Estates, forest services and rescue teams have to move equipment over wet grass, ruts and narrow tracks where a tractor is too wide or a driver would be at risk. They need a four-wheeled unmanned ground vehicle. An operator drives it by radio and sees all round it through its own cameras.

A small firm will build it to order, about 30 a year. Most customers bring kit of their own, so load supports must come off without tools. The vehicle goes to work on a trailer and stands in ordinary sheds. It must pass people and animals quietly, yet work a full day away from any supply. Stops on the body and by radio must act without software. Customers' mechanics look after it.

The price aim is €90,000, which leaves €45,000 for parts and labour. The maker machines, welds, paints, works sheet metal and assembles electronics. Suppliers nearby cast, mould, forge, print, plate, cut gears and heat-treat.

| Need | Target or limit |
|---|---|
| Payload | 400 kg, half ahead, half behind |
| Speed; drive power | 20 km/h; 10 kW |
| Laden climb on grass, without time limit | 30% |
| Laden stop from full speed | 6 m |
| Empty mass | 900 kg |
| Length, width, height, standing straight | 2.8 x 1.8 x 2.1 m |
| Ground clearance | 230 mm |
| Turning circle over the wheels | 7.5 m |
| One wheel raised, the others on the ground, driving straight | 400 mm |
| Driving at 6 km/h on level grass | 2 h quiet, 8 h in all |
| Towing | 7 kN, 50 mm ball to ISO 1103 |
| Load on any overhanging support | 800 N |
| Supply voltage | below 60 V DC |
| Surroundings | -20 to 45 °C, rain, mud |

## Design

## What the ground asks for

I size the drives for 1,350 kg: 900 empty, 400 of load and 50 in reserve. That is 13.2 kN. With 6% rolling resistance on grass, the 30% slope takes 13.2 × (0.287 + 0.058) = 4.6 kN. Level grass at 6 km/h takes 0.79 kN × 1.67 m/s = 1.3 kW, or about 1.65 kW from the battery.

## Turning and keeping four wheels down

| Layout | Result |
|---|---|
| Skid steering, 1,380 mm base, 1,400 mm track | Scrub needs 0.7 × 13.2 × 0.69 / 0.70 = 9.1 kN, twice the climb, and tears the turf |
| Steered front wheels | For a 7.5 m circle the inner wheel turns 35° and sweeps 0.11 m into the body; driven wheels need jointed shafts, and an axle must pivot |
| Two hulls, hinged and free to roll | One joint does both jobs; all wheels stay fixed to their hulls |

I take the hinged layout, with the steering axis midway, 690 mm from each axle. At 32° the axle centres run on 690 / tan 16° = 2.41 m. With level hulls, the inner tyres are then still at least 165 mm apart. Roll of 20° each way lifts a wheel by 1,400 × sin 20° = 479 mm. The tyres are the only springs.

## The waist

The yoke stands on two 40 mm pins, 174 mm apart, in sealed spherical bearings that need no grease. These forgive the welded yoke's misalignment. Behind it, a 100 mm spindle turns in two bronze bushes. Its 60 mm bore takes the 22 mm cable bundle through the joint.

With one wheel hanging, the lighter hull can resist about 6.3 kN × 0.7 m = 4.4 kN m before it lifts. That puts 4.4 / 0.174 = 25 kN on each pin, and 57 MPa of bending over its 57 mm span. Two posts at 160 mm radius meet 60 mm polyurethane buffers with 13.8 kN each, or 4.9 MPa.

One 50/30 hydraulic cylinder steers. Its weakest case is pulling at lock: 12.6 kN × 135 mm = 1.7 kN m. Turning a hull on locked wheels would need 0.7 × 6.6 × 0.7 = 3.2 kN m, so at a standstill the wheel motors must turn the wheels along. Load-holding valves keep the angle. The forks meet the yoke at 34°, before the cylinder reaches its ends.

## Four equal wheel drives

Hub motors would sit in the mud. Inboard motors in line with the wheels would need a trough across the belly at about 296 mm. A spur stage of 53:19 lifts each motor by 108 mm, above a floor at 375 mm, and supplies part of the ratio. Four rounded pods are the lowest parts of the hulls.

| Per wheel | Needed | Given |
|---|---|---|
| Torque on the slope | 4.6 kN × 0.375 m / 4 = 430 N m | 12 N m × 44.6 × 0.93 = 498 N m, rated at 495 |
| Motor speed at 20 km/h | 6,300 rpm | 6,500 rpm |
| Gearbox, peak | 18 × 16 = 288 N m; the inverters must be set to 18 N m, as the motor's full 36 would give 576 | 416 N m |
| Holding on the slope | 13.2 × 0.287 × 0.375 / 4 = 355 N m | 16 × 44.6 = 714 N m |

At 745 N m peak the teeth carry 9.4 kN, about 330 MPa at the root, so gear and pinion are case hardened. In bending, the axle's weakest section is its 38 mm neck. With 6.3 kN on the wheel and half of that sideways it sees 270 MPa, which calls for 42CrMo4. Taper roller bearings 30210 and 30209 carry it. The neck's notch, drive torque and fatigue must still be worked out before release.

Motors, planetary gearboxes, brakes, 16-inch wheels and tyres are catalogue goods. Using the same drive four times makes batches of 120 gears and axles a year, which serves the cost aim.

## Quiet hours and long days

Eight hours on batteries alone takes 13 kWh, or six 30 kg packs with reserve: 180 kg. Two packs in series hold 7.7 kWh at 51.2 V and weigh 60 kg; a 33 kg petrol generator of 3.5 kW does the rest.

The tank sits in a steel well that is open only to the ground, so leaks from the tank stay out of the hull's air. Four fans draw 0.28 m³/s past the engine. Its 6 kW warm that air by about 19 K.

Stop buttons and the radio's relay cut brakes, contactor, inverter enable, ignition and fuel valve by wire. The cameras stand on a tripod mast, above the load. They face four ways; a trial must show what hulls and load hide close by.

## Hulls at thirty a year

A moulded lid could need a €60,000 tool, which is €2,000 on each vehicle in the first year. A tube frame would need separate covers. Folded 4 mm steel is frame and cover in one, and the shop can change it for one customer.

| Pieces | Material | Process and what it asks |
|---|---|---|
| Hull and lid skins | S355, 4 mm | laser, press brake; flat facets, 8 mm inner radius |
| Side plates, bulkheads | S355, 8 and 10 mm | laser; clearance holes |
| Ribs, brackets, rails, mast | S235 | laser, brake, saw |
| Spindle, roll housing | S355 | turned from hollow bar |
| Hubs, bearing housings, adapters | C45 | turned, drilled in jigs; hub bore broached |
| Axles, pins | 42CrMo4 | turned; axle splines hobbed |
| Gears, pinions | 16MnCr5 | hobbed, bore broached, hardened |
| Gear cases | 6061-T6 | milled and drilled from three sides |
| Equipment trays | 6061-T6, 6 mm | laser, tapped |
| Silencer | stainless 304 | laser, brake, welded |
| Camera head | PA12 | printed from powder |

Racks hook in at the toe and are held by star knobs. Spare brackets on one side take customers' kit.

## Building it and getting back in

Weld and paint the tubs; pin the forks to the yoke; slide the spindle into the rear hull and lock its nut. Bolt the forks to the front bulkhead. Each motor unit drops in from above, and its axle cartridge enters from outside. Batteries, generator, tank and trays follow, then harnesses, lids, mast, racks and wheels.

Most power leads are tied to a frame above each tray. The steering hoses arch over the power pack. Each lid comes off with four screws, once the mast's cable is unplugged; at the front, the fuel filler comes out first too. One more plug under each lid is pulled as it is lifted.

## Check against the brief

| Target | Verdict |
|---|---|
| Payload 400 kg | To be tested, 200 kg on each lid |
| 20 km/h; 10 kW | Speed to be tested: 20.5 km/h at 145 rpm on the tyre's full radius, about 20 once it flattens under load; power met at the motors, 4 × 2.5 kW |
| 30% climb | Force met by calculation: 5.3 kN against 4.6 kN; the motors' lasting torque in hull air above 45 °C must be worked out, and the needed grip of 4.6 / (13.2 × 0.958) = 0.36 tested on grass; above about 2 km/h the climb also draws on the batteries |
| Stop in 6 m | To be tested; the brakes give 7.6 kN, about 4 m with delay if the tyres grip |
| 900 kg empty | Missed: estimate 946 kg |
| Size | Met: 2.45 x 1.60 x 1.89 m |
| Clearance 230 mm | Met: 261 mm under the pods, about 250 once the tyres flatten under load |
| Circle 7.5 m | Met: 6.5 m |
| Wheel raised 400 mm | Met: 479 mm |
| 2 h quiet, 8 h in all | To be tested; estimate 3½ h quiet; whether 17 L of petrol lasts for the rest is to be measured |
| Towing 7 kN | To be tested; ball fits ISO 1103, four M10 bolts share about 15 kN; on level grass the drives pull 5.3 − 0.8 = 4.5 kN lastingly and 7.1 kN at peak, if the tyres grip, so the buyer must say how long 7 kN is needed |
| 800 N on an overhang | To be tested; the loaded rail sees 113 MPa |
| Below 60 V | Met in normal running: a chopper holds 58 V; fault case to be tested |
| Weather | To be tested |
| Supports off without tools | Met: star knobs |
| Stops without software | Met for the buttons: wired loop; the radio's own fail-safe output to be tested |
| €45,000 | Not costed; folded steel, equal drives and catalogue units are meant to serve it, but parts and labour must be priced before release |

The steel hulls cost the 46 kg of excess mass. The model still has the lids and all that is welded to them in steel. Before release, the lids and all that is welded to them must become aluminium, which costs more, and be proved by calculation under 200 kg of load jolting over ruts and 800 N on a rack; the skins and rims alone, about 2.4 m² of 4 mm sheet, save 2.4 × 4 × (7.85 − 2.70) = 49 kg, so close to the excess that the finished vehicle must be weighed.

Weak spots still open:

- At full speed a motor makes about 120 V without field weakening, so an inverter that loses its enable shorts the phases above 3,000 rpm. How high the bus rises before the short acts, or if it fails, must be worked out and tested before release.
- One grease nipple of the roll joint is inside the hull. The buyer must say whether mechanics may lift the rear lid for it; if not, it needs a pipe to the outside.
- A dead vehicle needs 24 V from outside to free its brakes for towing; whether crews will carry that supply is also a question for the buyer.

design.py (build123d, millimetres) builds the pieces and their assembly, and ends with product, the parts list, where each made piece names the folder of its shop programs. Its other words: bodies: what moves as one, the first standing still; joins: how the copies of a body hold; joints: a tree, each at 0 in the pose drawn; stops: copies that meet at the end of a range; loops: pins that close a linkage; couples: gears, screws, belts and cables; rolls: how it runs on the floor; order: each copy with the way it comes from, and how far; show: about six seconds of the product at work; along: threaded on before the wire is fixed; bends: pressed aside as the other moves; carries: the load of its use; yearly: how many are made in a year; spec: the ratings, loads, sizes and flows of such a product; drives: what moves each axis; tools: tool points with their payload; harnesses: wires and cables with their ends, holds and runs, cut to length. Part 1 of 5:

FILE: design.py
"""Articulated four-wheel unmanned carrier: two welded hulls, a steering and roll joint, four drop-gear wheel drives."""

import functools
import math

from build123d import *


# Skeleton. The origin lies on the ground under the steering pins; the nose is at -x.
HALF_BASE = 690  # steering axis to each axle
AXLE_Z = 375
TYRE_Y = 700  # half the track
ROLL_Z = 505
STEERED = 8
STEER_LOCK, ROLL_LOCK = 32, 20

# Sheet and plate
SKIN, SIDE_T, BULKHEAD_T, LIGHT = 4, 8, 10, 3
SKIN_R, BEND_R = 8, 4  # inner bend radii in S355 and S235
SEAM = 0.4  # gap where two flanges of one blank meet; it is welded shut
WELD_NUT = {6: (8, 11, 5), 8: (10.5, 14, 6.5)}  # DIN 929: hole in the sheet, across flats, height

# Hulls, each in its own frame: the origin under its axle, +x away from the waist
HALF_WIDTH = 508
FLOOR_Z, BELT_Z = AXLE_Z + SKIN, 645
CHIN_Y = 168  # half width of the floor where the end plate rises
REAR_BELT = [(-508, 264), (-264, HALF_WIDTH), (172, HALF_WIDTH), (416, 264)]
FRONT_BELT = [(-593, 295), (-290, HALF_WIDTH), (300, HALF_WIDTH), (640, 264)]
BELTS = {"rear": REAR_BELT, "front": FRONT_BELT}
KNEE_X = {"rear": 118, "front": 210}  # where the floor leaves the side plate
CHIN_X = {"rear": 172, "front": 395}
RIM_OUT, RIM_IN, LID_PLAY = 8, 14, 3  # the play lies between a lid's rim and the tub's lugs
GASKET_T, LID_SEAT = 6, (80, RIM_OUT, 4)  # the lid lies on steel seats over the walls, and squeezes the sponge beside them by a third
LID_RIM_Z = BELT_Z + SKIN + LID_SEAT[2]
LID_Z = LID_RIM_Z + SKIN
POD_R, POD_DEEP = 110, 84
DRAIN = (0, 8 - POD_R)
POD_Y = HALF_WIDTH - POD_DEEP

# Rear lid: (inset from the belt, height) of the crease and the crown
CREASE, CROWN = (105, 703), (330, 770)
REAR_MIDDLE = (REAR_BELT[0][0] + REAR_BELT[3][0]) / 2
REAR_SLOPE = (CREASE[1] - LID_Z) / CREASE[0]
LID_SOCKET_IN = 128  # inset of the mast cable's socket

# Front lid: the corners of the deck on one side
DECK_Y, DECK_Z = 255, 820
FRONT_SLOPE = (DECK_Z - LID_Z) / (HALF_WIDTH - DECK_Y)
NOSE_RUN = 215
DECK = [(FRONT_BELT[0][0], 280, DECK_Z), (-355, DECK_Y, DECK_Z), (80, DECK_Y, DECK_Z), (FRONT_BELT[3][0] - NOSE_RUN, 245, LID_Z + NOSE_RUN * FRONT_SLOPE)]
SLOPES = {"rear": REAR_SLOPE, "front": FRONT_SLOPE}
HOOD = [(FRONT_BELT[0][0] - SKIN, 276), (-690, 232), (-765, 150), (-802, 52)]  # plan of the vent hood
HOOD_Z, VENT_Z = 668, (742, 810)
FAN_Y, FAN_Z, FAN_SIDE, FAN_DEEP, FAN_PITCH, FAN_BORE = (-186, -62, 62, 186), 745, 120, 38, 105, 116
SLOT_WIDE, SLOT_PITCH, SLOTS = 11, 15, 8  # grilles that no finger passes
INTAKE_Y, INTAKE_UP, INTAKE_SLOT, INTAKE_ROW = (40, 212), 190, 70, 78  # two rows of slots, from this far up the nose plate
BAFFLE_X, BAFFLE_Z = -110, 695
REAR_VENTS, REAR_VENT_Z, COWL = {-1: 255, 1: 105}, 572, (150, 60, 100, 66)  # each flank's place; the cowl's width and depth, and its reach below and above
DECK_SCREW_X = 45
FILLER_IN, FILLER_D, FILLER_FLANGE, FILLER_PCD = 176, 38, (74, 5), 59  # the fuel filler in the nose
LUG_T, LUG_WIDE, LUG_GAP, LID_SCREW_IN = 6, 50, 1, 70  # the lid lands on its seats first; lug and lid then spring across the gap at 2 kN
SIDE_SCREW_X, NOSE_SCREW_Y, LID_WASHER = -150, 150, (25, 8.4, 2)

# Silencer box on the left flank, measured along the flank from the waist corner
BOX_FROM, BOX_TO, BOX_DEEP, BOX_Z = 45, 345, 56, (385, 525, 565)
TAILPIPE, TAILPIPE_LONG = (315, 430), 65
CAN_S, CAN_Z, CAN_DEEP, CAN_T, BAFFLE_S = (70, 339), (406, 510), 44, 2, (175, 260)  # the box is a vented guard over this can
CAN_BACK = WELD_NUT[8][2] + CAN_T
SILENCER_SCREW_S, SILENCER_SCREW_Z = (65, 325), (396, 540)
EXHAUST_IN, EXHAUST_PIPE, EXHAUST_SEAL = (120, 460), (-20, 45), (37, 25)  # the pipe's ends count inward from the flank

# Racks, each in its own frame: the origin under the belt line, +x outward
RAIL_D, RAIL_WALL, RAIL_VENT = 25, 2, 16
GUARD_SEAT, SHELF_SEAT = 737, 775  # tops of the brackets
GUARD_FOOT, SHELF_FOOT = 100, 125
BRACKET_WIDE, KNOB_X, KNOB_IN, KNOB_STUD = 48, -22, 23, 16
TONGUE, TONGUE_IN, KEEPER, KEEPER_PLAY = (10, 13), 15, (6, 24, 16), 0.6  # a foot's tongue, close beside the web, hooks into the keeper: long, wide; thick, below and above the seat
UPRIGHT_X, UPRIGHT_WIDE, KNEE_Z, GUARD_TOP = -18, 40, 960, 1125
GUARD_LEAN, GUARD_TUCK = 32, 61  # the top leans over the deck and toward the middle
GUARD_RAIL_Z, TOP_RAIL_Z = (796, 924), 1106  # the lowest rail leaves the knobs room to come out
END_SPAN, SIDE_SPAN, SHELF_SPAN = 464, 374, 436  # between the cheeks
WING_RAILS = [(100, 799), (215, 809)]
SHELF_RAILS = [(-38, 834), (86, 835), (218, 855)]
GUARD_HEEL, GUARD_TOE = 793, 765
WING = [(2, 765), (234, 791), (234, 828), (2, 813)]  # outline of the side guard's shelf arm
SHELF_ARM = [(2, 801), (237, 838), (237, 875), (86, 853), (-52, 848), (-SHELF_FOOT, 803)]
SHELF_X = -20

# Mast, in its own frame: the origin under its middle, +x toward the waist
MAST_X = -598
RING_AHEAD, RING_D, RING_T, RING_PCD = 94, 630, 6, 536
RING_Z = DECK_Z + SKIN
PEDESTAL_Z = 882
PEDESTAL, PEDESTAL_FLARE = [(-195, 90), (-60, 145), (160, 25)], 40  # plan of its top
LEG_D, LEG_WALL, LEG_FOOT_R, LEG_TOP_R = 32, 2, 128, 22
HEAD_Z, HEAD_HIGH, HEAD_REACH, HEAD_FACE, HEAD_WALL = 1594, 54, 72, 50, 4
HEAD_SCREW, HEAD_PLATE_T = 41, 6
BAR_Z = HEAD_Z + HEAD_HIGH
BAR_LONG, BAR_WIDE, BAR_HIGH, BAR_TIP = 600, 64, 36, 24
ANTENNA_Y, ANTENNA = 273, (72, 30, 200)

# Hitch and fittings
HITCH_T, HITCH_TONGUE_T, HITCH_TOP, HITCH_Z, BALL_X, BALL_Z = 6, 12, 490, 378, 385, 445
HITCH_BOLTS = (-160, -55, 55, 160)
HITCH_BOLT_Z = 475
HITCH_BACKING = (370, 60)
RING_BELOW_BELT = 25
HOOKS, LID_CATCH, CORNER_GUSSET, GUSSET_Y = ((1, 22), (-1, 205)), (32, 14), (50, 70), 17  # each hook's side, and its place along the flank
STOP_AT = {"rear": (92, 58), "front": (92, 58)}  # along the quarter panel and below the belt
ISOLATOR_AT = (250, 585)
CHARGE_AT, CHARGE_THREAD = (272, 440), 40
RELEASE_AT = (122, -100)  # on the quarter panel opposite the stop button

# Wheels, about the middle of the tyre, +z outward
TYRE_R, TYRE_HALF, TREAD_DEEP, LUGS = AXLE_Z, 100, 20, 18
BEAD_R, FLANGE_R, RIM_HALF, RIM_T = 203, 222, 76, 4  # 6 x 16 rim
BEAD_GRIP = 2.5  # by which the tyre's bead is tight on its seat
DISC_Z, DISC_T = 38, 5
WHEEL_PCD, WHEEL_BORE = 180, 139  # six-hole light truck wheel
HUB_PCD, HUB_PILOT = 98, 58.5  # four-hole car hub
ADAPTER_D, ADAPTER_T = 220, 15
WHEEL_STUD, HUB_STUD = (14, 15, 38), (12, 13, 50)  # thread, hole for the knurl, length

# Wheel drives, about the axle: z = 0 is the hull's outer face, +z outward, +y up
MODULE, GEAR_TEETH, PINION_TEETH, BACKLASH, GEARBOX_RATIO = 3, 53, 19, 0.12, 16
DROP = MODULE * (GEAR_TEETH + PINION_TEETH) / 2
GEAR_Z, GEAR_WIDE, PINION_WIDE, PINION_HUB, PINION_WASHER_T = -54, 30, 34, 12, 4
CASE_R, CASE_HEAD_R, CASE_TOP, CASE_T, CASE_WALL = 108, 86, 188, 66, 14
FILLER_Z = 46  # from the case's back
CASE_SCREW_AT, CASE_DOWEL_AT, CASE_DOWEL = (50, 150), (66, 108), (10, 14)  # they hold a motor unit by itself; the dowel's diameter and depth
SPIGOT_D, HOUSING_PCD, HOUSING_FLANGE, HOUSING_END = 168, 192, 14, 143
INNER_BEARING, OUTER_BEARING = (50, 90, 21.75, 20, 17), (45, 85, 20.75, 19, 16)  # 30210 and 30209: bore, outside, width, cone, cup
TIGHT_BORE, TIGHT_SHAFT = 0.04, 0.02  # P7 and m6 under the bearing rings
SEAL = (70, 90, 10)  # DIN 3760
HUB_Z, HUB_FLANGE_D, HUB_FLANGE_T, NUT_SEAT_Z, NUT_ROOM_D, WASHER_T = 130, 130, 14, 196, 52, 10
WHEEL_Z = TYRE_Y - HALF_WIDTH - SIDE_T
ADAPTER_Z = WHEEL_Z + DISC_Z - ADAPTER_T
SEAL_Z = HUB_Z + 2
SPLINE_MODULE, GEAR_SPLINE, HUB_SPLINE, PINION_SPLINE = 1.25, 43, 33, 23  # involute splines: teeth
SPLINE_FORM = {PINION_SPLINE: (30, 0.5), GEAR_SPLINE: (25, 1), HUB_SPLINE: (25, 1)}  # angle and addendum: the gearbox's are ISO 4156, the axle's those of a gear hob
SLIP, HOB_RUN_OUT, HUB_LAND = 0.04, {GEAR_SPLINE: 18, HUB_SPLINE: 13}, 8  # the hub centres on a land beside its bearing
GEARBOX_PILOT, GEARBOX_PCD, GEARBOX_FLANGE, GEARBOX_LONG, GEARBOX_SHOULDER = 80, 142, 12, 130, 6
PINION_Z = GEARBOX_SHOULDER + PINION_HUB
MOTOR_PILOT, MOTOR_PCD, MOTOR_FLANGE, MOTOR_LONG, MOTOR_D = 110, 145, 14, 220, 148  # 130 mm servo flange
TERMINAL_BOX_Y = 108
BRAKE_D, BRAKE_PCD, BRAKE_LONG = 128, 112, 48.4

# Centre joint, about the crossing of its two axes
KNUCKLE_Z, KNUCKLE_BEARING, KNUCKLE_SPHERE, KNUCKLE_SEAT = 87, (40, 68, 25, 40), 60, 22  # GE 40 FW: bore, outside, outer and inner width
KNUCKLE_WASHER, KING_CAP, CAP_BOLT = (50, 2.5), (56, 8), (12, 32)  # the cap's bolt draws both clevis plates onto the bearing's inner ring
CLEVIS_T, CLEVIS_HALF, KING_HEAD, KING_PCD = 12, 130, (76, 6), 58
CLEVIS_GAP = KNUCKLE_BEARING[3] + 2 * KNUCKLE_WASHER[1]
CLEVIS_BAR, CLEVIS_SCREW_Y, STEER_STOP = (25, 248), (45, 105), (45, 70)
CLEVIS_Z = [KNUCKLE_Z + CLEVIS_GAP / 2, KNUCKLE_Z - CLEVIS_GAP / 2 - CLEVIS_T]
KING_Z = CLEVIS_Z[0] + CLEVIS_T
YOKE_X, YOKE_T, YOKE_HALF, YOKE_HIGH, WING_END, WING_HALF, HORN_Z = 80, 25, 75, 124, 205, 40, 150
SPINDLE_D, SPINDLE_BORE, SPINDLE_THREAD, SPINDLE_PLAY, END_FLOAT = 100, 60, 90, 0.2, 0.3  # half the play is left once the bushes are pressed in
SPINDLE_SPIGOT, BUSH_D, BUSH_LONG, BUSH_FLANGE, BUSH_TIGHT = 15, 115, 60, (135, 5), 0.1
ROLL_X, ROLL_LONG, ROLL_TUBE_D, ROLL_FLANGE, ROLL_PCD = 140, 240, 140, (220, 20), 180
COLLAR_D, ROLL_NOSE_D, V_RING = 136, 160, (7, 7.9, 10.5)  # V-140 A: height and width of its body, fitted width
NUT_X, NUT_T = ROLL_X + ROLL_LONG + BUSH_FLANGE[1] + END_FLOAT, 28
REAR_FACE = HALF_BASE + REAR_BELT[0][0] - BULKHEAD_T
FRONT_FACE = -HALF_BASE - FRONT_BELT[0][0] + BULKHEAD_T
POST_REACH, STOP_BAR, STOP_BLOCK_LONG = 160, (60, 20), 62  # a lifted wheel puts 4.4 kN m on the roll stops, 14 kN on each post
BUFFER_D, BUFFER_LONG, BUFFER_STUD = 60, 15, (10, 18)
LEVER_PIN, ANCHOR_PIN = (45, 160), (-441, 297)
ANCHOR_FOOT = 28  # width of the anchor plates at the bulkhead
RAM_PIN, RAM_EYE, RAM_GAP, EAR_T, RAM_HEAD, RAM_SCREW_R = 25, 30, 32, 10, (54, 5), 20.5
RAM_CLOSED, RAM_STROKE, RAM_PORTS = 405, 200, (55, 291)
SENSOR_HIGH, SENSOR_PITCH, SENSOR_LEAD = 14, 56, 235
CABLE_PORT, SENSOR_PORT, ROD_PORT, ROD_PORT_D, GAITER_COLLAR = 60, (-170, 100), (190, 0), 100, (308, 322)

# Equipment, in the hulls' frames
RIB_X, RIB_SCREW_X, RIB_HALF, RIB_FLANGE, RIB_SNIPE = POD_R + SKIN, 104, 390, 26, 15
BEAM_Z, BEAM_DEEP = 620, 55
TRAY_X, TRAY_HALF, TRAY_Z, TRAY_T = (-115, 310), 200, 593, 6
TRAY_TOP = TRAY_Z + TRAY_T
GROMMET_AT, GLAND_BORE = (12, 140), 5.2
BRAKE_TIE_X, STOP_TIE_X, TRAY_TIE_Y, RIB_TIE_Y, CHARGE_TIE, TIE_PITCH = 140, 255, 170, 345, (-78, 120), 12
LOOM_LIFT, LOOM_WIDE = 45, 16
LOOM_TOP = TRAY_TOP + LOOM_LIFT + SKIN
BUS_X, BUS_STUDS, BUS_HIGH = -30, (22, 62, 92, 122, 152), 50  # plus on the hull's +y side, minus on the other
INVERTER_X, INVERTER, PHASE_X, PHASE_Y, FEED_X = 105, (150, 200, 45), (-55, -25, 5), 80, 55
ENCODER_PORT, INVERTER_PORT = (45, 24), (55, 65)
BOARD_X, BOARD, BOARD_LIFT = 255, (170, 90, 1.6), 10
BOARD_SOCKETS = {"J5": (-72, 28), "J7": (-56, 28), "J1": (-22, 28), "J2": (-2, 28), "J6": (32, 28), "J4": (62, 28),
                 "J8": (-58, -31), "J11": (-44, -31), "J9": (-24, -31), "J12": (5, -31), "J10": (24, -31), "J3": (54, -31)}  # pin 1 of each
RAIL_BAR, RAIL_PITCH = (230, 30, 12), 190
RAIL_TOP = FLOOR_Z + RAIL_BAR[2]
BATTERY, BATTERY_AT, BATTERY_FOOT, POLE_X, POLE_HIGH = (290, 220, 235), (-275, 235), 128, 60, 12
BATTERY_TOP = RAIL_TOP + BATTERY[2]
POWER_TRAY, POWER_SCREWS = (190, 310), (75, 140)
FUSE_AT, CONVERTER_AT, CONTACTOR_AT = (-60, 0), (35, -55), (45, 60)  # on the power tray
GENSET_AT, GENSET_FOOT, MOUNT_HIGH = (-310, 170), 100, 30
DOWNPIPE_IN, DOWNPIPE_SOCKET = 75, (29, 15)  # from the flank to the downpipe; its socket's diameter, and the gap before it
PUMP_AT, PUMP_FOOT = (-325, -100), 40
WELL_X, WELL_HALF, WELL_TOP, WELL_KNEE = (122, 358), 212, 585, 270  # the tank's steel well is open only to the ground
TANK_PLAY, TANK_WALL, TANK_PAD, BELLY_RAIL = 1.5, 4, (130, 380, 4), (237, 236)  # the pad's sponge is squeezed to this height
WELL_PORT_D, PICK_UP_Y, PICK_UP_LONG, PICK_UP_FOOT = 50, 140, 195, (42, 8)
CHOPPER, CHOPPER_X, CHOPPER_FOOT = (100, 440, 80), -430, 64
RELAY, RELAY_AT = (70, 30, 28), (255, 108)
CABLE_POST_X = {"rear": -220, "front": -545}
BUNDLE_D, BUNG_GRIP = 22, 0.8
RADIO, RADIO_X = (110, 64, 26), -50


# ---------------------------------------------------------------- features that many pieces share

ON_FLOOR = (Align.CENTER, Align.CENTER, Align.MIN)
FLIP = Rot(180, 0, 0)
ABOUT_FACE = Rot(0, 0, 180)


def polar(r, degrees):
    return (r * math.cos(math.radians(degrees)), r * math.sin(math.radians(degrees)))


def bolt_circle(pcd, count, first=0):
    return [polar(pcd / 2, first + 360 * k / count) for k in range(count)]


def grid(xs, ys):
    return [(x, y) for x in xs for y in ys]


def across(p):
    """The same point on the other side of the middle plane."""
    return (p[0], -p[1], *p[2:])


def both_sides(half):
    return [*half, *(across(p) for p in reversed(half))]


def pairs(corners):
    return list(zip(corners, [*corners[1:], corners[0]]))


def inset(outline, by):
    """A clockwise outline with each side moved inward."""
    inward = [Vector(b[1] - a[1], a[0] - b[0]).normalized() for a, b in pairs(outline)]
    moved = [Vector(p) + (m + n) * (by / (1 + m.dot(n))) for p, m, n in zip(outline, [inward[-1], *inward], inward)]
    return [(p.X, p.Y) for p in moved]


def normal_of(corners):
    return sum((Vector(a).cross(Vector(b)) for a, b in pairs(corners)), Vector()).normalized()


def plane_of(corners, inside):
    """The plane of a facet, with x along its first side, facing away from a point inside."""
    normal, first = normal_of(corners), Vector(corners[0])
    return Plane(first, Vector(corners[1]) - first, normal if normal.dot(first - Vector(inside)) > 0 else -normal)


def set_back(corners, start, inward, by):
    """What is left of a facet when one side is moved inward."""
    kept = []
    for a, b in pairs(corners):
        depth_a, depth_b = (a - start).dot(inward) - by, (b - start).dot(inward) - by
        kept += [a] * (depth_a > 0)
        if depth_a * depth_b < 0:
            kept.append(a + (b - a) * (depth_a / (depth_a - depth_b)))
    return kept


def folded(facets, thickness, radius, inside, rounded=0):
    """Sheet metal. The facets give the face that looks toward the point inside; each is bent from the first earlier one with which it shares a side."""
    sharp = [[Vector(p) for p in facet] for facet in facets]
    if normal_of(sharp[0]).dot(sharp[0][0] - Vector(inside)) < 0:
        sharp[0].reverse()
    flats, bends = [list(sharp[0])], []
    for k, facet in enumerate(sharp[1:], 1):
        shared = [(i, a, b) for i in range(k) for a, b in pairs(sharp[i]) if a in facet and b in facet]
        if shared[0][1:] in pairs(facet):
            facet.reverse()
        flats.append(list(facet))
        for i, a, b in shared:
            along, m, n = (b - a).normalized(), normal_of(sharp[i]), normal_of(facet)
            arm = radius if m.cross(n).dot(along) > 0 else -radius - thickness
            back = abs(arm) * math.tan(math.radians(m.get_angle(n) / 2)) if i == shared[0][0] else SEAM / 2
            flats[i] = set_back(flats[i], a, m.cross(along), back)
            flats[k] = set_back(flats[k], a, along.cross(n), back)
            if i == shared[0][0]:
                bends.append((i, k, a + m.cross(along) * back, a + along.cross(n) * back, along, m, arm, m.get_angle(n)))
    with BuildPart() as sheet:
        for facet, flat in zip(sharp, flats):
            plane = Plane(facet[0], facet[1] - facet[0], normal_of(facet))
            with BuildSketch(plane) as face:
                Polygon(*[tuple(plane.to_local_coords(p))[:2] for p in flat], align=None)
                free = [v for v in face.vertices() if plane.from_local_coords(tuple(v)) in facet]
                if rounded and free:
                    fillet(free, rounded)
            extrude(amount=thickness, dir=plane.z_dir)
        for i, k, start, end, along, normal, arm, angle in bends:
            spans = [[(p - on).dot(along) for p in flat if (p - on).cross(along).length < 1e-6] for flat, on in ((flats[i], start), (flats[k], end))]
            low, high = max(map(min, spans)), min(map(max, spans))
            others = [(on, way) for bend in bends if bend[:2] != (i, k) and {i, k} & set(bend[:2]) for on, way in ((bend[2], bend[4]), (bend[3], bend[4]))]
            meets = [any((on + along * s - point).cross(way).length < thickness for on in (start, end) for point, way in others) for s in (low, high)]
            low, high = low + thickness * meets[0], high - thickness * meets[1]  # corner relief where two bends meet
            with BuildSketch(Plane(start + along * low, along, along.cross(normal))):
                Rectangle(high - low, thickness, align=Align.MIN)
            revolve(axis=Axis(start - normal * arm, along * math.copysign(1, arm)), revolution_arc=angle)
    return sheet.part


def strip(path, wide, thickness, radius, inside, rounded=0):
    """A band of even width along y, bent along a path of (x, z)."""
    facets = [both_sides([(a[0], wide / 2, a[1]), (b[0], wide / 2, b[1])]) for a, b in zip(path, path[1:])]
    return folded(facets, thickness, radius, (inside[0], 0, inside[1]), rounded)


def plate(outline, thickness, plane=Plane.XY, rounded=0):
    with BuildPart() as blank:
        with BuildSketch(plane) as face:
            Polygon(*outline, align=None)
            if rounded:
                fillet(face.vertices(), rounded)
        extrude(amount=thickness, dir=plane.z_dir)
    return blank.part


def chamfered(profile):
    """The corners of a turned section: (r, z), or (r, z, chamfer)."""
    corners = []
    for before, here, after in zip([profile[-1], *profile], profile, [*profile[1:], profile[0]]):
        for other in (before, after)[:len(here) - 1]:
            step = here[2] / math.dist(here[:2], other[:2]) if len(here) > 2 else 0
            corners.append((here[0] + (other[0] - here[0]) * step, here[1] + (other[1] - here[1]) * step))
    return corners


def turned(profile):
    with BuildPart() as blank:
        with BuildSketch(Plane.XZ):
            Polygon(*chamfered(profile), align=None)
        revolve(axis=Axis.Z)
    return blank.part


def ring(outer, inner, low, high):
    return turned([(inner / 2, low), (outer / 2, low), (outer / 2, high), (inner / 2, high)])


def holes(d, spots, low, high, plane=Plane.XY):
    """Plain holes in the piece that is being built, between two heights above a plane."""
    with Locations(*[plane.location * Pos(x, y, (low + high) / 2) for x, y in spots]):
        Cylinder(d / 2, abs(high - low), mode=Mode.SUBTRACT)


def bosses(d, spots, low, high, plane=Plane.XY):
    with Locations(*[plane.location * Pos(x, y, (low + high) / 2) for x, y in spots]):
        Cylinder(d / 2, abs(high - low))


def block(xs, ys, zs, mode=Mode.ADD):
    with Locations((sum(xs) / 2, sum(ys) / 2, sum(zs) / 2)):
        Box(*(abs(b - a) for a, b in (xs, ys, zs)), mode=mode)


def case(long, wide, low, high, corner):
    return plate(both_sides([(-long / 2, wide / 2), (long / 2, wide / 2)]), high - low, Plane.XY.offset(low), corner)


def hexagon(flats, low, high):
    return plate(bolt_circle(flats / math.cos(math.pi / 6), 6), high - low, Plane.XY.offset(low))


def other_hand(piece):
    with BuildPart() as twin:
        add(piece)
        mirror(about=Plane.XZ, mode=Mode.REPLACE)
    return twin.part


HOUSING_BOLTS = bolt_circle(HOUSING_PCD, 6)
GEARBOX_BOLTS = bolt_circle(GEARBOX_PCD, 4)
CASE_SCREWS, CASE_DOWELS = ([(x, y), (-x, y)] for x, y in (CASE_SCREW_AT, CASE_DOWEL_AT))
MOTOR_BOLTS = bolt_circle(MOTOR_PCD, 4, 45)
BRAKE_BOLTS = bolt_circle(BRAKE_PCD, 3, 30)
HUB_BOLTS, WHEEL_BOLTS = bolt_circle(HUB_PCD, 4, 45), bolt_circle(WHEEL_PCD, 6)
ROLL_BOLTS = bolt_circle(ROLL_PCD, 8, 22.5)
ROLL_POSTS = bolt_circle(2 * POST_REACH, 2)
CLEVIS_BOLTS = [(way * y, 0) for way in (1, -1) for y in CLEVIS_SCREW_Y]
FORK_BOLTS = [(y, z) for z in (KNUCKLE_Z, -KNUCKLE_Z) for y, _ in CLEVIS_BOLTS]
KING_BOLTS, SENSOR_BOLTS = bolt_circle(KING_PCD, 2), bolt_circle(SENSOR_PITCH, 2, 90)
HORN_BOLTS = grid([YOKE_X + YOKE_T / 2], (-10, 10))
SILENCER_BOLTS, EXHAUST_PORT, TAILPIPE_PORT = grid([-s for s in SILENCER_SCREW_S], SILENCER_SCREW_Z), (-EXHAUST_IN[0], EXHAUST_IN[1]), (-TAILPIPE[0], TAILPIPE[1])
FAN_HOLES = grid((-FAN_PITCH / 2, FAN_PITCH / 2), (-FAN_PITCH / 2, FAN_PITCH / 2))
FILLER_BOLTS, PICK_UP_BOLTS = bolt_circle(FILLER_PCD, 3, -90), bolt_circle(2 * PICK_UP_FOOT[0], 2)
BELLY_BOLTS = both_sides(grid((BELLY_RAIL[0] - RAIL_PITCH / 2, BELLY_RAIL[0] + RAIL_PITCH / 2), BELLY_RAIL[1:]))
RADIO_FEET = grid((-RADIO[0] / 2 - 7, RADIO[0] / 2 + 7), (-22, 22))
RADIO_BOLTS = [(RADIO_X + x, y) for x, y in RADIO_FEET]


# ---------------------------------------------------------------- tubs

HULL_INSIDE = (0, 0, 600)


def belt(hull, z=BELT_Z, by=0):
    return [(x, y, z) for x, y in inset(both_sides(BELTS[hull]), by)]


def keel(hull):
    """The floor's corners on one side."""
    return [(x, y, FLOOR_Z) for x, y in (*BELTS[hull][:2], (KNEE_X[hull], HALF_WIDTH), (CHIN_X[hull], CHIN_Y))]


def end_facet(hull):
    return [across(keel(hull)[3]), keel(hull)[3], belt(hull)[3], belt(hull)[4]]


def flank(hull, side=1):
    """The inner face of a flank beside the waist: -side x runs along it from the waist corner, y is the height."""
    a, b = (Vector(x, side * y) for x, y in BELTS[hull][:2])
    return Plane(a, (a - b) * side, Vector(0, 0, side).cross(b - a))


def quarter(hull, side=1):
    """The inner face of a quarter panel: -side x runs along the belt from the side plate, y rises to the belt."""
    a, b, c = (Vector(x, side * y, z) for x, y, z in (belt(hull)[2], belt(hull)[3], keel(hull)[2]))
    return Plane(a, (a - b) * side, plane_of([a, b, c], HULL_INSIDE).z_dir)


def waist(hull):
    """The inner face of a bulkhead about the roll axis."""
    return Plane((BELTS[hull][0][0], 0, ROLL_Z), (0, -1, 0), (-1, 0, 0))


TAIL = Plane((CHIN_X["rear"], 0, FLOOR_Z), (0, 1, 0), plane_of(end_facet("rear"), HULL_INSIDE).z_dir)  # y runs up the tail plate
HITCH_ROW = (HITCH_BOLT_Z - FLOOR_Z) / TAIL.y_dir.Z
HITCH_SPOTS = [(y, HITCH_ROW) for y in HITCH_BOLTS]


def floor_pan(hull, *ends):
    """Floor and both flanks from one blank, notched for the pods."""
    low, high = keel(hull), belt(hull)
    side = [low[0], low[1], high[1], high[0]]
    with BuildPart() as pan:
        add(folded([both_sides(low), *ends, side, [across(p) for p in side]], SKIN, SKIN_R, HULL_INSIDE))
        for way in (1, -1):
            block((-POD_R, POD_R), (way * POD_Y, way * HALF_WIDTH), (AXLE_Z, FLOOR_Z), Mode.SUBTRACT)
    return pan.part


def grille(plane, fan=True):
    """Upright slots through the skin; for a fan they fill its bore, and its screws get holes."""
    with Locations(plane.location):
        add(grille_slots(fan), mode=Mode.SUBTRACT)
    if fan:
        holes(4, FAN_HOLES, 0, SKIN, plane)


def grille_slots(fan):
    with BuildPart() as slots:
        with BuildSketch():
            for u in (SLOT_PITCH * (k - (SLOTS - 1) / 2) for k in range(SLOTS)):
                with Locations((u, 0)):
                    SlotOverall(round(math.sqrt(FAN_BORE**2 - 4 * u**2)) if fan else FAN_BORE, SLOT_WIDE, rotation=90)
        extrude(amount=SKIN)
    return slots.part


def rear_vent(side):
    """A fan blows in through the left flank, over batteries, motors and inverter, and out through the right one: 0.07 m3/s, 12 K at 1.1 kW"""
    return Plane(flank("rear", side).location * Pos(-side * REAR_VENTS[side], REAR_VENT_Z))


def make_vent_cowl():
    """Keeps rain and spray off a rear grille; it is open below"""
    wide, deep, below, above = COWL
    plan = [(wide / 2, -below), (wide / 2, above), (-wide / 2, above), (-wide / 2, -below)]
    face, rim = ([(*corner, z) for corner in plan] for z in (deep, 0))
    return folded([face, *([face[k], face[k + 1], rim[k + 1], rim[k]] for k in range(3))], LIGHT, BEND_R, (0, 0, 0))


def make_rear_floor():
    with BuildPart() as pan:
        add(floor_pan("rear", end_facet("rear")))
        holes(11, HITCH_SPOTS, 0, SKIN, TAIL)
        holes(22.3, [(-ISOLATOR_AT[0], ISOLATOR_AT[1])], 0, SKIN, flank("rear"))
        holes(CHARGE_THREAD + 0.4, [(-CHARGE_AT[0], CHARGE_AT[1])], 0, SKIN, flank("rear"))
        for side in REAR_VENTS:
            grille(rear_vent(side), side < 0)
    return pan.part


def make_front_floor():
    with BuildPart() as pan:
        add(floor_pan("front"))
        holes(EXHAUST_SEAL[0] + 0.6, [EXHAUST_PORT], 0, SKIN, flank("front"))
        holes(9, SILENCER_BOLTS, 0, SKIN, flank("front"))
        block(WELL_X, (-WELL_HALF, WELL_HALF), (AXLE_Z, FLOOR_Z), Mode.SUBTRACT)
        holes(10, BELLY_BOLTS, AXLE_Z, FLOOR_Z)
    return pan.part


def quarter_panel(hull, side):
    """Two triangles with one crease; the panel on the hull's +y side holds a stop button, and the other one the socket that releases the brakes."""
    knee, chin, shoulder, tip = ((x, side * y, z) for x, y, z in (*keel(hull)[2:], *belt(hull)[2:4]))
    clipped = [Vector(chin) + (Vector(toward) - Vector(chin)).normalized() * SKIN_R for toward in (tip, knee)]  # clears the floor's bend
    with BuildPart() as panel:
        add(folded([[knee, shoulder, tip], [knee, tip, *clipped]], SKIN, SKIN_R, HULL_INSIDE))
        if side > 0:
            holes(22.3, [(-STOP_AT[hull][0], -STOP_AT[hull][1])], 0, SKIN, quarter(hull))  # IEC 60947-5-1, 22 mm
        else:
            holes(16.3, [RELEASE_AT], 0, SKIN, quarter(hull, side))
    return panel.part


def make_rear_right_quarter():
    return quarter_panel("rear", 1)


def make_rear_left_quarter():
    return quarter_panel("rear", -1)


def make_front_left_quarter():
    return quarter_panel("front", 1)


def make_front_right_quarter():
    return quarter_panel("front", -1)


def side_plate(hull):
    """About the axle; its lobe closes the pod."""
    (first, _), (last, _) = BELTS[hull][1:3]
    top, knee = BELT_Z - AXLE_Z, KNEE_X[hull]
    with BuildPart() as side:
        with BuildSketch():
            Polygon((first, 0), (knee, 0), (knee, SKIN), (last, top), (first, top), align=None)
            Circle(POD_R + SKIN)
        extrude(amount=SIDE_T)
        holes(SPIGOT_D + 1, [(0, 0)], 0, SIDE_T)
        holes(11, HOUSING_BOLTS + CASE_SCREWS, 0, SIDE_T)
        holes(CASE_DOWEL[0] + 0.3, CASE_DOWELS, 0, SIDE_T)
    return side.part


def make_rear_side_plate():
    return side_plate("rear")


def make_front_side_plate():
    return side_plate("front")


def bulkhead(hull):
    half, low, high = BELTS[hull][0][1], AXLE_Z - ROLL_Z, BELT_Z - ROLL_Z
    return plate([(-half, low), (half, low), (half, high), (-half, high)], BULKHEAD_T)


def make_rear_bulkhead():
    with BuildPart() as wall:
        add(bulkhead("rear"))
        holes(ROLL_TUBE_D + 0.5, [(0, 0)], 0, BULKHEAD_T)
        holes(17.5, ROLL_BOLTS, 0, BULKHEAD_T)
    return wall.part


def make_front_bulkhead():
    with BuildPart() as wall:
        add(bulkhead("front"))
        holes(CABLE_PORT, [(0, 0)], 0, BULKHEAD_T)
        holes(16.3, [SENSOR_PORT], 0, BULKHEAD_T)
        holes(ROD_PORT_D, [ROD_PORT], 0, BULKHEAD_T)
        holes(17.5, FORK_BOLTS, 0, BULKHEAD_T)
    return wall.part


def make_pod_shell():
    with BuildPart() as shell:
        add(ring(2 * (POD_R + SKIN), 2 * POD_R, 0, POD_DEEP))
        split(bisect_by=Plane.XZ)
    return shell.part


def make_pod_cap():
    with BuildPart() as cap:
        Cylinder(POD_R + SKIN, SKIN, align=ON_FLOOR)
        split(bisect_by=Plane.XZ)
        holes(WELD_NUT[8][0], [DRAIN], 0, SKIN)
    return cap.part


def belt_ring(hull, thickness, outer=RIM_OUT, inner=RIM_IN - LID_PLAY):
    with BuildPart() as rim:
        add(plate(inset(both_sides(BELTS[hull]), -outer), thickness, rounded=RIM_OUT))
        add(plate(inset(both_sides(BELTS[hull]), inner), thickness, rounded=RIM_OUT), mode=Mode.SUBTRACT)
    return rim.part


def make_rear_rim():
    return belt_ring("rear", SKIN, inner=RIM_IN)


def make_front_rim():
    return belt_ring("front", SKIN, inner=RIM_IN)


def make_rear_lid_rim():
    """Its tab lands on a lug if the lid is laid on the wrong way round"""
    with BuildPart() as rim:
        add(belt_ring("rear", SKIN))
        add(Pos(2 * REAR_MIDDLE - SIDE_SCREW_X, HALF_WIDTH - 20) * case(LUG_WIDE, 36, 0, SKIN, 5))
    return rim.part


def make_front_lid_rim():
    return belt_ring("front", SKIN)


def make_rear_gasket():
    return belt_ring("rear", GASKET_T, -0.5)


def make_front_gasket():
    return belt_ring("front", GASKET_T, -0.5)


def make_lid_seat():
    return case(*LID_SEAT[:2], 0, LID_SEAT[2], 2)


def shoulder(hull, inward):
    """A place on the inner face of a lid's shoulder, in a rack's frame."""
    return Plane((-inward, 0, LID_Z + inward * SLOPES[hull]), (0, 1, 0), (SLOPES[hull], 0, 1))


def lid_lug(hull):
    """Welded to the rim; it guides the lid in and takes its screw"""
    path = [(-RIM_IN - 0.1, BELT_Z - RIM_IN), *((-s, LID_Z + s * SLOPES[hull] - LUG_GAP * math.hypot(1, SLOPES[hull])) for s in (RIM_IN + 0.1, LID_SCREW_IN + 20))]
    with BuildPart() as lug:
        add(strip(path, LUG_WIDE, LUG_T, SKIN_R, (100, BELT_Z), 5))
        holes(WELD_NUT[8][0], [(0, 0)], -LUG_T - LUG_GAP, 0, shoulder(hull, LID_SCREW_IN))
    return lug.part


def make_rear_lid_lug():
    return lid_lug("rear")


def make_front_lid_lug():
    return lid_lug("front")


# ---------------------------------------------------------------- lids

TAIL_RACK = Pos(REAR_BELT[3][0], 0, 0)
HALF_TURN = Pos(2 * REAR_MIDDLE, 0, 0) * ABOUT_FACE  # about the middle of the rear lid


def beside(x, side):
    """A rack's frame at the side of a hull."""
    return Pos(x, side * HALF_WIDTH, 0) * Rot(0, 0, 90 * side)


def lid_sector(k):
    """One of the rear lid's eight sectors: shoulder and roof, with a crease between."""
    eaves, crease, crown = (belt("rear", z, by)[k:k + 2] for by, z in ((0, LID_Z), CREASE, CROWN))
    return folded([[*eaves, *reversed(crease)], [*crease, *reversed(crown)]], SKIN, SKIN_R, HULL_INSIDE)


LID_FIXINGS = {"rear": [beside(SIDE_SCREW_X, 1), beside(SIDE_SCREW_X, -1), TAIL_RACK, HALF_TURN * TAIL_RACK],
               "front": [beside(SIDE_SCREW_X, 1), beside(SIDE_SCREW_X, -1), *(Pos(FRONT_BELT[3][0], y) for y in (NOSE_SCREW_Y, -NOSE_SCREW_Y))]}
ROOF_SLOPE = (CROWN[1] - CREASE[1]) / (CROWN[0] - CREASE[0])
LID_SOCKET = Plane((REAR_BELT[3][0] - LID_SOCKET_IN, 0, CREASE[1] + (LID_SOCKET_IN - CREASE[0]) * ROOF_SLOPE), (0, 1, 0), (ROOF_SLOPE, 0, 1))


def lid_screw_holes(hull, fixings):
    for fixing in fixings:
        holes(12, [(0, 0)], 0, SKIN, Plane(fixing * shoulder(hull, LID_SCREW_IN).location))


def make_lid_tail_sector():
    with BuildPart() as sector:
        add(lid_sector(3))
        lid_screw_holes("rear", [TAIL_RACK])
    return sector.part


def make_lid_waist_sector():
    with BuildPart() as sector:
        add(make_lid_tail_sector())
        holes(16.3, [(0, 0)], 0, SKIN, LID_SOCKET)
    return sector.part


def make_lid_corner_sector():
    return lid_sector(2)


def make_lid_right_sector():
    with BuildPart() as sector:
        add(lid_sector(1))
        lid_screw_holes("rear", LID_FIXINGS["rear"][:1])
    return sector.part


def make_lid_left_sector():
    return other_hand(make_lid_right_sector())


def make_lid_crown():
    return plate(inset(both_sides(REAR_BELT), CROWN[0]), SKIN)


RING_BOLTS = bolt_circle(RING_PCD, 8, 22.5)
RING_SPOTS = [(x - RING_AHEAD, y) for x, y in RING_BOLTS]  # in the mast's frame
FILLER = Plane(Pos(FRONT_BELT[3][0], 0) * shoulder("front", FILLER_IN).location)


def make_front_deck():
    """Mast platform, deck, glacis and nose from one blank."""
    platform = [(x, y, DECK_Z) for x, y in inset(both_sides(HOOD[::-1]), -SKIN)[:3]]
    nose = belt("front", LID_Z)[3]
    with BuildPart() as deck:
        add(folded([both_sides([*platform, *DECK[:3]]), both_sides(DECK[2:]), both_sides([DECK[3], nose])], SKIN, SKIN_R, HULL_INSIDE))
        holes(WELD_NUT[8][0], [(MAST_X - x, y) for x, y in RING_SPOTS] + [(DECK_SCREW_X, 0)], DECK_Z, RING_Z)
        holes(FILLER_D + 2, [(0, 0)], 0, SKIN, FILLER)
        holes(5, FILLER_BOLTS, 0, SKIN, FILLER)
        lid_screw_holes("front", LID_FIXINGS["front"][2:])
    return deck.part


def make_left_shoulder():
    eaves = belt("front", LID_Z)
    with BuildPart() as side:
        add(folded([[eaves[1], eaves[2], DECK[2], DECK[1]], [eaves[0], eaves[1], DECK[1]], [eaves[2], DECK[3], DECK[2]]], SKIN, SKIN_R, HULL_INSIDE))
        lid_screw_holes("front", LID_FIXINGS["front"][:1])
    return side.part


def make_right_shoulder():
    return other_hand(make_left_shoulder())


NOSE_CHEEK = [*belt("front", LID_Z)[2:4], DECK[3]]
VALLEY = Plane(DECK[1], Vector(belt("front", LID_Z)[0]) - Vector(DECK[1]), plane_of([DECK[1], DECK[0], belt("front", LID_Z)[0]], HULL_INSIDE).z_dir)  # between waist cheek and shoulder
VALLEY_GAP = SKIN * plane_of([*belt("front", LID_Z)[:2], DECK[1]], HULL_INSIDE).z_dir.dot(VALLEY.y_dir)
WAIST_CHEEK = set_back([Vector(p) for p in (DECK[1], DECK[0], belt("front", LID_Z)[0])], VALLEY.origin, VALLEY.y_dir, VALLEY_GAP)


def flat_facet(corners):
    plane = plane_of(corners, HULL_INSIDE)
    return plate([tuple(plane.to_local_coords(Vector(p)))[:2] for p in corners], SKIN)


def facet_places(corners):
    """Where a flat facet lies, and where it lies turned over on the other side."""
    plane = plane_of(corners, HULL_INSIDE)
    outer = plane.offset(SKIN)
    return [plane.location, Plane(across(tuple(outer.origin)), across(tuple(plane.x_dir)), across(tuple(-plane.z_dir))).location]


def make_nose_plate():
    """Fresh air comes in here, and passes the tank's well, the inverter and the motors before it reaches the engine"""
    columns = [CHIN_Y + side * y for side in (1, -1) for y in range(*INTAKE_Y, SLOT_PITCH)]
    with BuildPart() as nose:
        add(flat_facet(end_facet("front")))
        with BuildSketch():
            with Locations(*grid(columns, [INTAKE_UP + INTAKE_SLOT / 2 + row for row in (0, INTAKE_ROW)])):
                SlotOverall(INTAKE_SLOT, SLOT_WIDE, rotation=90)
        extrude(amount=SKIN, mode=Mode.SUBTRACT)
    return nose.part


def make_splash_plate():
    """A trough behind the intake: air goes over its edge, and water runs back out through the slots"""
    nose, top = plane_of(end_facet("front"), HULL_INSIDE), BELT_Z - RIM_IN
    low, high = (nose.origin + nose.y_dir * up for up in (INTAKE_UP - SKIN, (top - FLOOR_Z) / nose.y_dir.Z))
    side = [(x, INTAKE_Y[1], z) for x, z in ((low.X, low.Z), (low.X, top), (high.X, top))]
    return folded([both_sides(side[:2]), side, [across(corner) for corner in side]], LIGHT, BEND_R, (high.X, 0, top))


def make_air_baffle():
    """Hangs across the lid, and sends the cooling air down to the engine"""
    side = [(DECK_Y + (DECK_Z - z) / FRONT_SLOPE, z) for z in (BAFFLE_Z, DECK_Z - SKIN_R)] + [(DECK_Y - 2 * SKIN_R, DECK_Z)]
    return plate([*side, *((-y, z) for y, z in reversed(side))], LIGHT)


def make_nose_cheek():
    return flat_facet(NOSE_CHEEK)


def make_waist_cheek():
    return flat_facet(WAIST_CHEEK)


def make_fan_wall():
    """Four fans draw 0.28 m3/s through the hull from the nose; the engine's 6 kW warm it by 19 K."""
    half, low, high = FRONT_BELT[0][1], LID_Z - ROLL_Z, DECK_Z - ROLL_Z
    with BuildPart() as wall:
        add(plate([(-half, low), (half, low), (DECK[0][1], high), (-DECK[0][1], high)], SKIN))
        for y in FAN_Y:
            grille(Plane((y, FAN_Z - ROLL_Z, 0), (1, 0, 0), (0, 0, 1)))
    return wall.part


def make_vent_hood():
    """Seven facets under the mast ring, each with a window."""
    plan = both_sides(HOOD)
    sides = list(zip(plan, plan[1:]))
    facets = [[(*a, HOOD_Z), (*b, HOOD_Z), (*b, DECK_Z), (*a, DECK_Z)] for a, b in sides]
    with BuildPart() as hood:
        add(folded(facets, LIGHT, BEND_R, (MAST_X, 0, DECK_Z)))
        for a, b in sides:
            with BuildSketch(Plane((Vector(a) + Vector(b)) / 2, Vector(b) - Vector(a), (Vector(b) - Vector(a)).cross(Vector(0, 0, 1)))) as window:
                with Locations((0, sum(VENT_Z) / 2)):
                    Trapezoid(math.dist(a, b) - 26, VENT_Z[1] - VENT_Z[0], 82, rotation=180)
                fillet(window.vertices(), 4)
            extrude(amount=2 * LIGHT, both=True, mode=Mode.SUBTRACT)
    return hood.part


def make_silencer_box():
    """In the flank's frame, on its outer face: front, sloping top and both ends from one blank. Air comes in below and leaves along the hull."""
    low, edge, top = BOX_Z
    section = [(low, 3), (low, BOX_DEEP), (edge, BOX_DEEP), (top - 2, 3)]
    near, far = ([(-s, y, z) for y, z in section] for s in (BOX_FROM, BOX_TO))
    facets = [[near[k], near[k + 1], far[k + 1], far[k]] for k in (1, 2)]
    with BuildPart() as box:
        add(folded([*facets, near, far], CAN_T, CAN_T, (-BOX_FROM - 50, edge, 0)))
        holes(RAIL_D + 5, [TAILPIPE_PORT], BOX_DEEP, BOX_DEEP + CAN_T)
    return box.part


def make_silencer_back():
    """Stands off the hull on its four nuts, and holds the guard by its corners only"""
    (low, high), near, far = SILENCER_SCREW_Z, 2 * CAN_T - CAN_S[0], -CAN_S[1] - CAN_T
    ends = [[(-s, low - 10), (-s, low + 4), (waist_at, low + 4), (waist_at, high - 10), (-s, high - 10), (-s, high + 10)] for s, waist_at in ((BOX_FROM, near), (BOX_TO, far))]
    with BuildPart() as back:
        add(plate(ends[0] + ends[1][::-1], CAN_T, Plane.XY.offset(CAN_BACK - CAN_T)))
        holes(WELD_NUT[8][0], SILENCER_BOLTS, 0, CAN_BACK)
        holes(RAIL_D + 0.4, [EXHAUST_PORT], 0, CAN_BACK)
    return back.part


def make_silencer_can():
    """Welded gas-tight to its back; condensate weeps from a hole under the last chamber"""
    plan = [(-CAN_S[0], CAN_Z[0]), (-CAN_S[1], CAN_Z[0]), (-CAN_S[1], CAN_Z[1]), (-CAN_S[0], CAN_Z[1])]
    face, rim = ([(*corner, z) for corner in plan] for z in (CAN_DEEP, CAN_BACK))
    with BuildPart() as can:
        add(folded([face, *([a, b, d, c] for (a, b), (c, d) in zip(pairs(face), pairs(rim)))], CAN_T, CAN_T, (*EXHAUST_PORT, 0)))
        holes(RAIL_D + 0.4, [TAILPIPE_PORT], CAN_DEEP, CAN_DEEP + CAN_T)
        holes(2.5, [(30 - CAN_S[1], CAN_DEEP / 2)], -CAN_Z[0], CAN_T - CAN_Z[0], Plane.XZ)
    return can.part


def make_silencer_baffle():
    """Two of them part the can into three chambers, with their holes on opposite sides"""
    with BuildPart() as baffle:
        add(case(CAN_Z[1] - CAN_Z[0] - 0.6, CAN_DEEP - CAN_BACK, -CAN_T / 2, CAN_T / 2, 4))
        holes(22, [(30, 0)], -CAN_T, CAN_T)
    return baffle.part


def make_tailpipe():
    return rail(TAILPIPE_LONG)


# ---------------------------------------------------------------- fuel
# Petrol is filled from outside, and stays outside the hull's air: what the tank vents or leaks falls through the belly plate.

WELL_BROW = WELL_TOP - (WELL_X[1] - WELL_KNEE) * FRONT_SLOPE
WELL = [(WELL_X[0], FLOOR_Z), (WELL_X[0], WELL_TOP), (WELL_KNEE, WELL_TOP), (WELL_X[1], WELL_BROW), (WELL_X[1], FLOOR_Z)]  # its brow lies parallel to the lid's nose
FILLER_DROP = (FILLER.origin - Vector(WELL_KNEE, 0, WELL_TOP)).dot(FILLER.z_dir)
WELL_FACE, WELL_PORTS = FILLER.offset(-FILLER_DROP), [(0, 0), (PICK_UP_Y, 0)]
PICK_UP = WELL_FACE.location * Pos(PICK_UP_Y, 0, LIGHT)


def make_tank_well():
    with BuildPart() as well:
        add(strip(WELL, 2 * WELL_HALF, LIGHT, BEND_R, (WELL_KNEE, FLOOR_Z)))
        holes(WELL_PORT_D, WELL_PORTS, 0, LIGHT, WELL_FACE)
        holes(5, PICK_UP_BOLTS, -LIGHT, 0, Plane(PICK_UP))
    return well.part


def make_well_end():
    return plate([(x, max(z, FLOOR_Z)) for x, z in inset(WELL, -LIGHT)], LIGHT)


def make_belly_plate():
    with BuildPart() as belly:
        add(plate(both_sides(grid(WELL_X, [BELLY_RAIL[1] + 16])), SKIN, rounded=20))
        holes(10, BELLY_BOLTS, 0, SKIN)
        holes(16, grid(range(WELL_X[0] + 43, WELL_X[1] - 30, 30), (-WELL_HALF + 6, WELL_HALF - 6)), 0, SKIN)
    return belly.part


def make_tank_pad():
    return case(*TANK_PAD[:2], 0, GASKET_T, 10)


def make_fuel_tank():
    back, front, top = WELL_X[0] + TANK_PLAY, WELL_X[1] - TANK_PLAY, WELL_TOP - TANK_PAD[2]
    knee = WELL_KNEE - TANK_PAD[2]
    section = [(back, AXLE_Z), (back, top), (knee, top), (front, top - (front - knee) * FRONT_SLOPE), (front, AXLE_Z)]
    with BuildPart() as tank:
        add(plate(section, 2 * (WELL_HALF - TANK_PLAY), Plane.XZ.offset(TANK_PLAY - WELL_HALF)))
        fillet(tank.edges(), 12)
        offset(amount=-TANK_WALL, mode=Mode.SUBTRACT)
        bosses(WELL_PORT_D, WELL_PORTS, -25, -7, WELL_FACE)
        holes(FILLER_D, WELL_PORTS, -25, 0, WELL_FACE)
    return tank.part


def make_well_grommet():
    neck, hole = FILLER_D / 2 - 0.5, WELL_PORT_D / 2
    return turned([(neck, -3), (hole + 2, -3, 1.5), (hole + 2, 0), (hole, 0), (hole, LIGHT), (hole + 5, LIGHT), (hole + 5, LIGHT + 3, 1), (neck, LIGHT + 3, 2)])


def make_fuel_filler():
    """Its neck is pushed through the deck and the well's grommet into the tank's lip seal, once the lid is on."""
    (flange, thick), neck, end = FILLER_FLANGE, FILLER_D / 2, -SKIN - FILLER_DROP - 30
    with BuildPart() as filler:
        add(turned([(neck - 3, end), (neck, end, 2), (neck, 0), (flange / 2, 0), (flange / 2, thick, 1.5), (neck - 2, thick), (neck - 2, -10), (neck - 3, -10)]))
        holes(5.5, FILLER_BOLTS, 0, thick)
    return filler.part


def make_fuel_cap():
    with BuildPart() as cap:
        add(turned([(0, -12), (FILLER_D / 2 - 2, -12, 1), (FILLER_D / 2 - 2, 0), (23, 0), (23, 4, 1), (0, 4)]))
        add(case(40, 7, 4, 14, 3))  # the grip
    return cap.part

def make_fuel_valve():
    """Pick-up pipe, plug, flange and solenoid valve."""
    reach, high = PICK_UP_FOOT
    with BuildPart() as valve:
        add(turned([(0, -PICK_UP_LONG), (4, -PICK_UP_LONG), (4, -32), (FILLER_D / 2, -32, 2), (FILLER_D / 2, high), (12, high), (12, 26), (15, 26), (15, 56, 2), (0, 56)]))
        add(case(2 * reach + 14, 24, high / 2, high, 6))
        bosses(12, PICK_UP_BOLTS, 0, high)
        holes(5.5, PICK_UP_BOLTS, 0, high)
        bosses(8, [(0, 21)], 0, 26, Plane.YZ)
    return valve.part


# ---------------------------------------------------------------- racks

def bracket_side(hull, seat, foot):
    """(x, z) of a side that follows the shoulder."""
    return [(-foot, seat - SKIN), (0, seat - SKIN), *((-s, LID_Z + s * SLOPES[hull] + SKIN * math.hypot(1, SLOPES[hull])) for s in (0, foot))]


def bracket(hull, seat, foot):
    """Top and one side of a rack's bracket; y = 0 is the line of knob and keeper."""
    half, under = BRACKET_WIDE / 2, seat - SKIN
    side = [(x, half - SKIN, z) for x, z in bracket_side(hull, seat, foot)]
    with BuildPart() as angle:
        add(folded([[*side[:2], (0, -half, under), (-foot, -half, under)], side], SKIN, BEND_R, (0, 0, 0)))  # the other side is a welded gusset
        holes(WELD_NUT[8][0], [(KNOB_X, 0)], under, seat)
    return angle.part


def make_toe_keeper():
    """Stands across a bracket's inner end; its window holds the rack's toe down against a load on the overhang."""
    thick, below, above = KEEPER
    half, window = BRACKET_WIDE / 2, KNOB_IN - TONGUE_IN + TONGUE[1] / 2 + 2
    with BuildPart() as keeper:
        add(plate([(-half, -below), (half, -below), (half, SKIN), (window, above), (-window, above), (-half, SKIN)], thick, rounded=2))
        block((-window, window), (-2, SKIN + KEEPER_PLAY), (0, thick), Mode.SUBTRACT)
    return keeper.part


def make_guard_gusset():
    return plate(bracket_side("rear", GUARD_SEAT, GUARD_FOOT), SKIN)


def make_shelf_gusset():
    return plate(bracket_side("front", SHELF_SEAT, SHELF_FOOT), SKIN)


def make_guard_bracket():
    return bracket("rear", GUARD_SEAT, GUARD_FOOT)


def make_shelf_bracket():
    return bracket("front", SHELF_SEAT, SHELF_FOOT)


CHEEK_FACE = Plane((0, 0, 0), (1, 0, 0), (0, -1, 0))  # a cheek's inner face; the rails lie at -y
UPRIGHT = (UPRIGHT_X - UPRIGHT_WIDE / 2, UPRIGHT_X + UPRIGHT_WIDE / 2)
TOP_SHARE = (TOP_RAIL_Z - KNEE_Z) / (GUARD_TOP - KNEE_Z)
TOP_RAIL = (UPRIGHT_X - GUARD_LEAN * TOP_SHARE, -GUARD_TUCK * TOP_SHARE, TOP_RAIL_Z)
TUCK_ANGLE = math.degrees(math.atan2(GUARD_TUCK, GUARD_TOP - KNEE_Z))
GUARD_RAILS = [(UPRIGHT_X, z) for z in GUARD_RAIL_Z]


def cheek(outline, seat, foot, rails, upright):
    """The side of a rack, with a foot flange; an upright has its top bent inward."""
    sole = seat + SKIN
    web = [(x, 0, z) for x, z in [(-foot, sole), (UPRIGHT[1], sole), *outline]]
    facets = [web, [web[0], web[1], (UPRIGHT[1], -BRACKET_WIDE + SKIN, sole), (-foot, -BRACKET_WIDE + SKIN, sole)]]
    if upright:
        facets.append([*((x, 0, KNEE_Z) for x in UPRIGHT), *((x - GUARD_LEAN, -GUARD_TUCK, GUARD_TOP) for x in reversed(UPRIGHT))])
    with BuildPart() as side:
        add(folded(facets, SKIN, SKIN_R, (0, -100, KNEE_Z), 6))
        holes(RAIL_VENT, rails, -SKIN, 0, CHEEK_FACE)
        add(Pos(-foot, -TONGUE_IN) * case(2 * TONGUE[0], TONGUE[1], seat, sole, 3))
        holes(10, [(KNOB_X, -KNOB_IN)], seat, sole)
        if upright:
            holes(RAIL_VENT, [(0, 0)], 0, SKIN, Plane(TOP_RAIL, (1, 0, 0), (0, GUARD_TOP - KNEE_Z, GUARD_TUCK)))
    return side.part
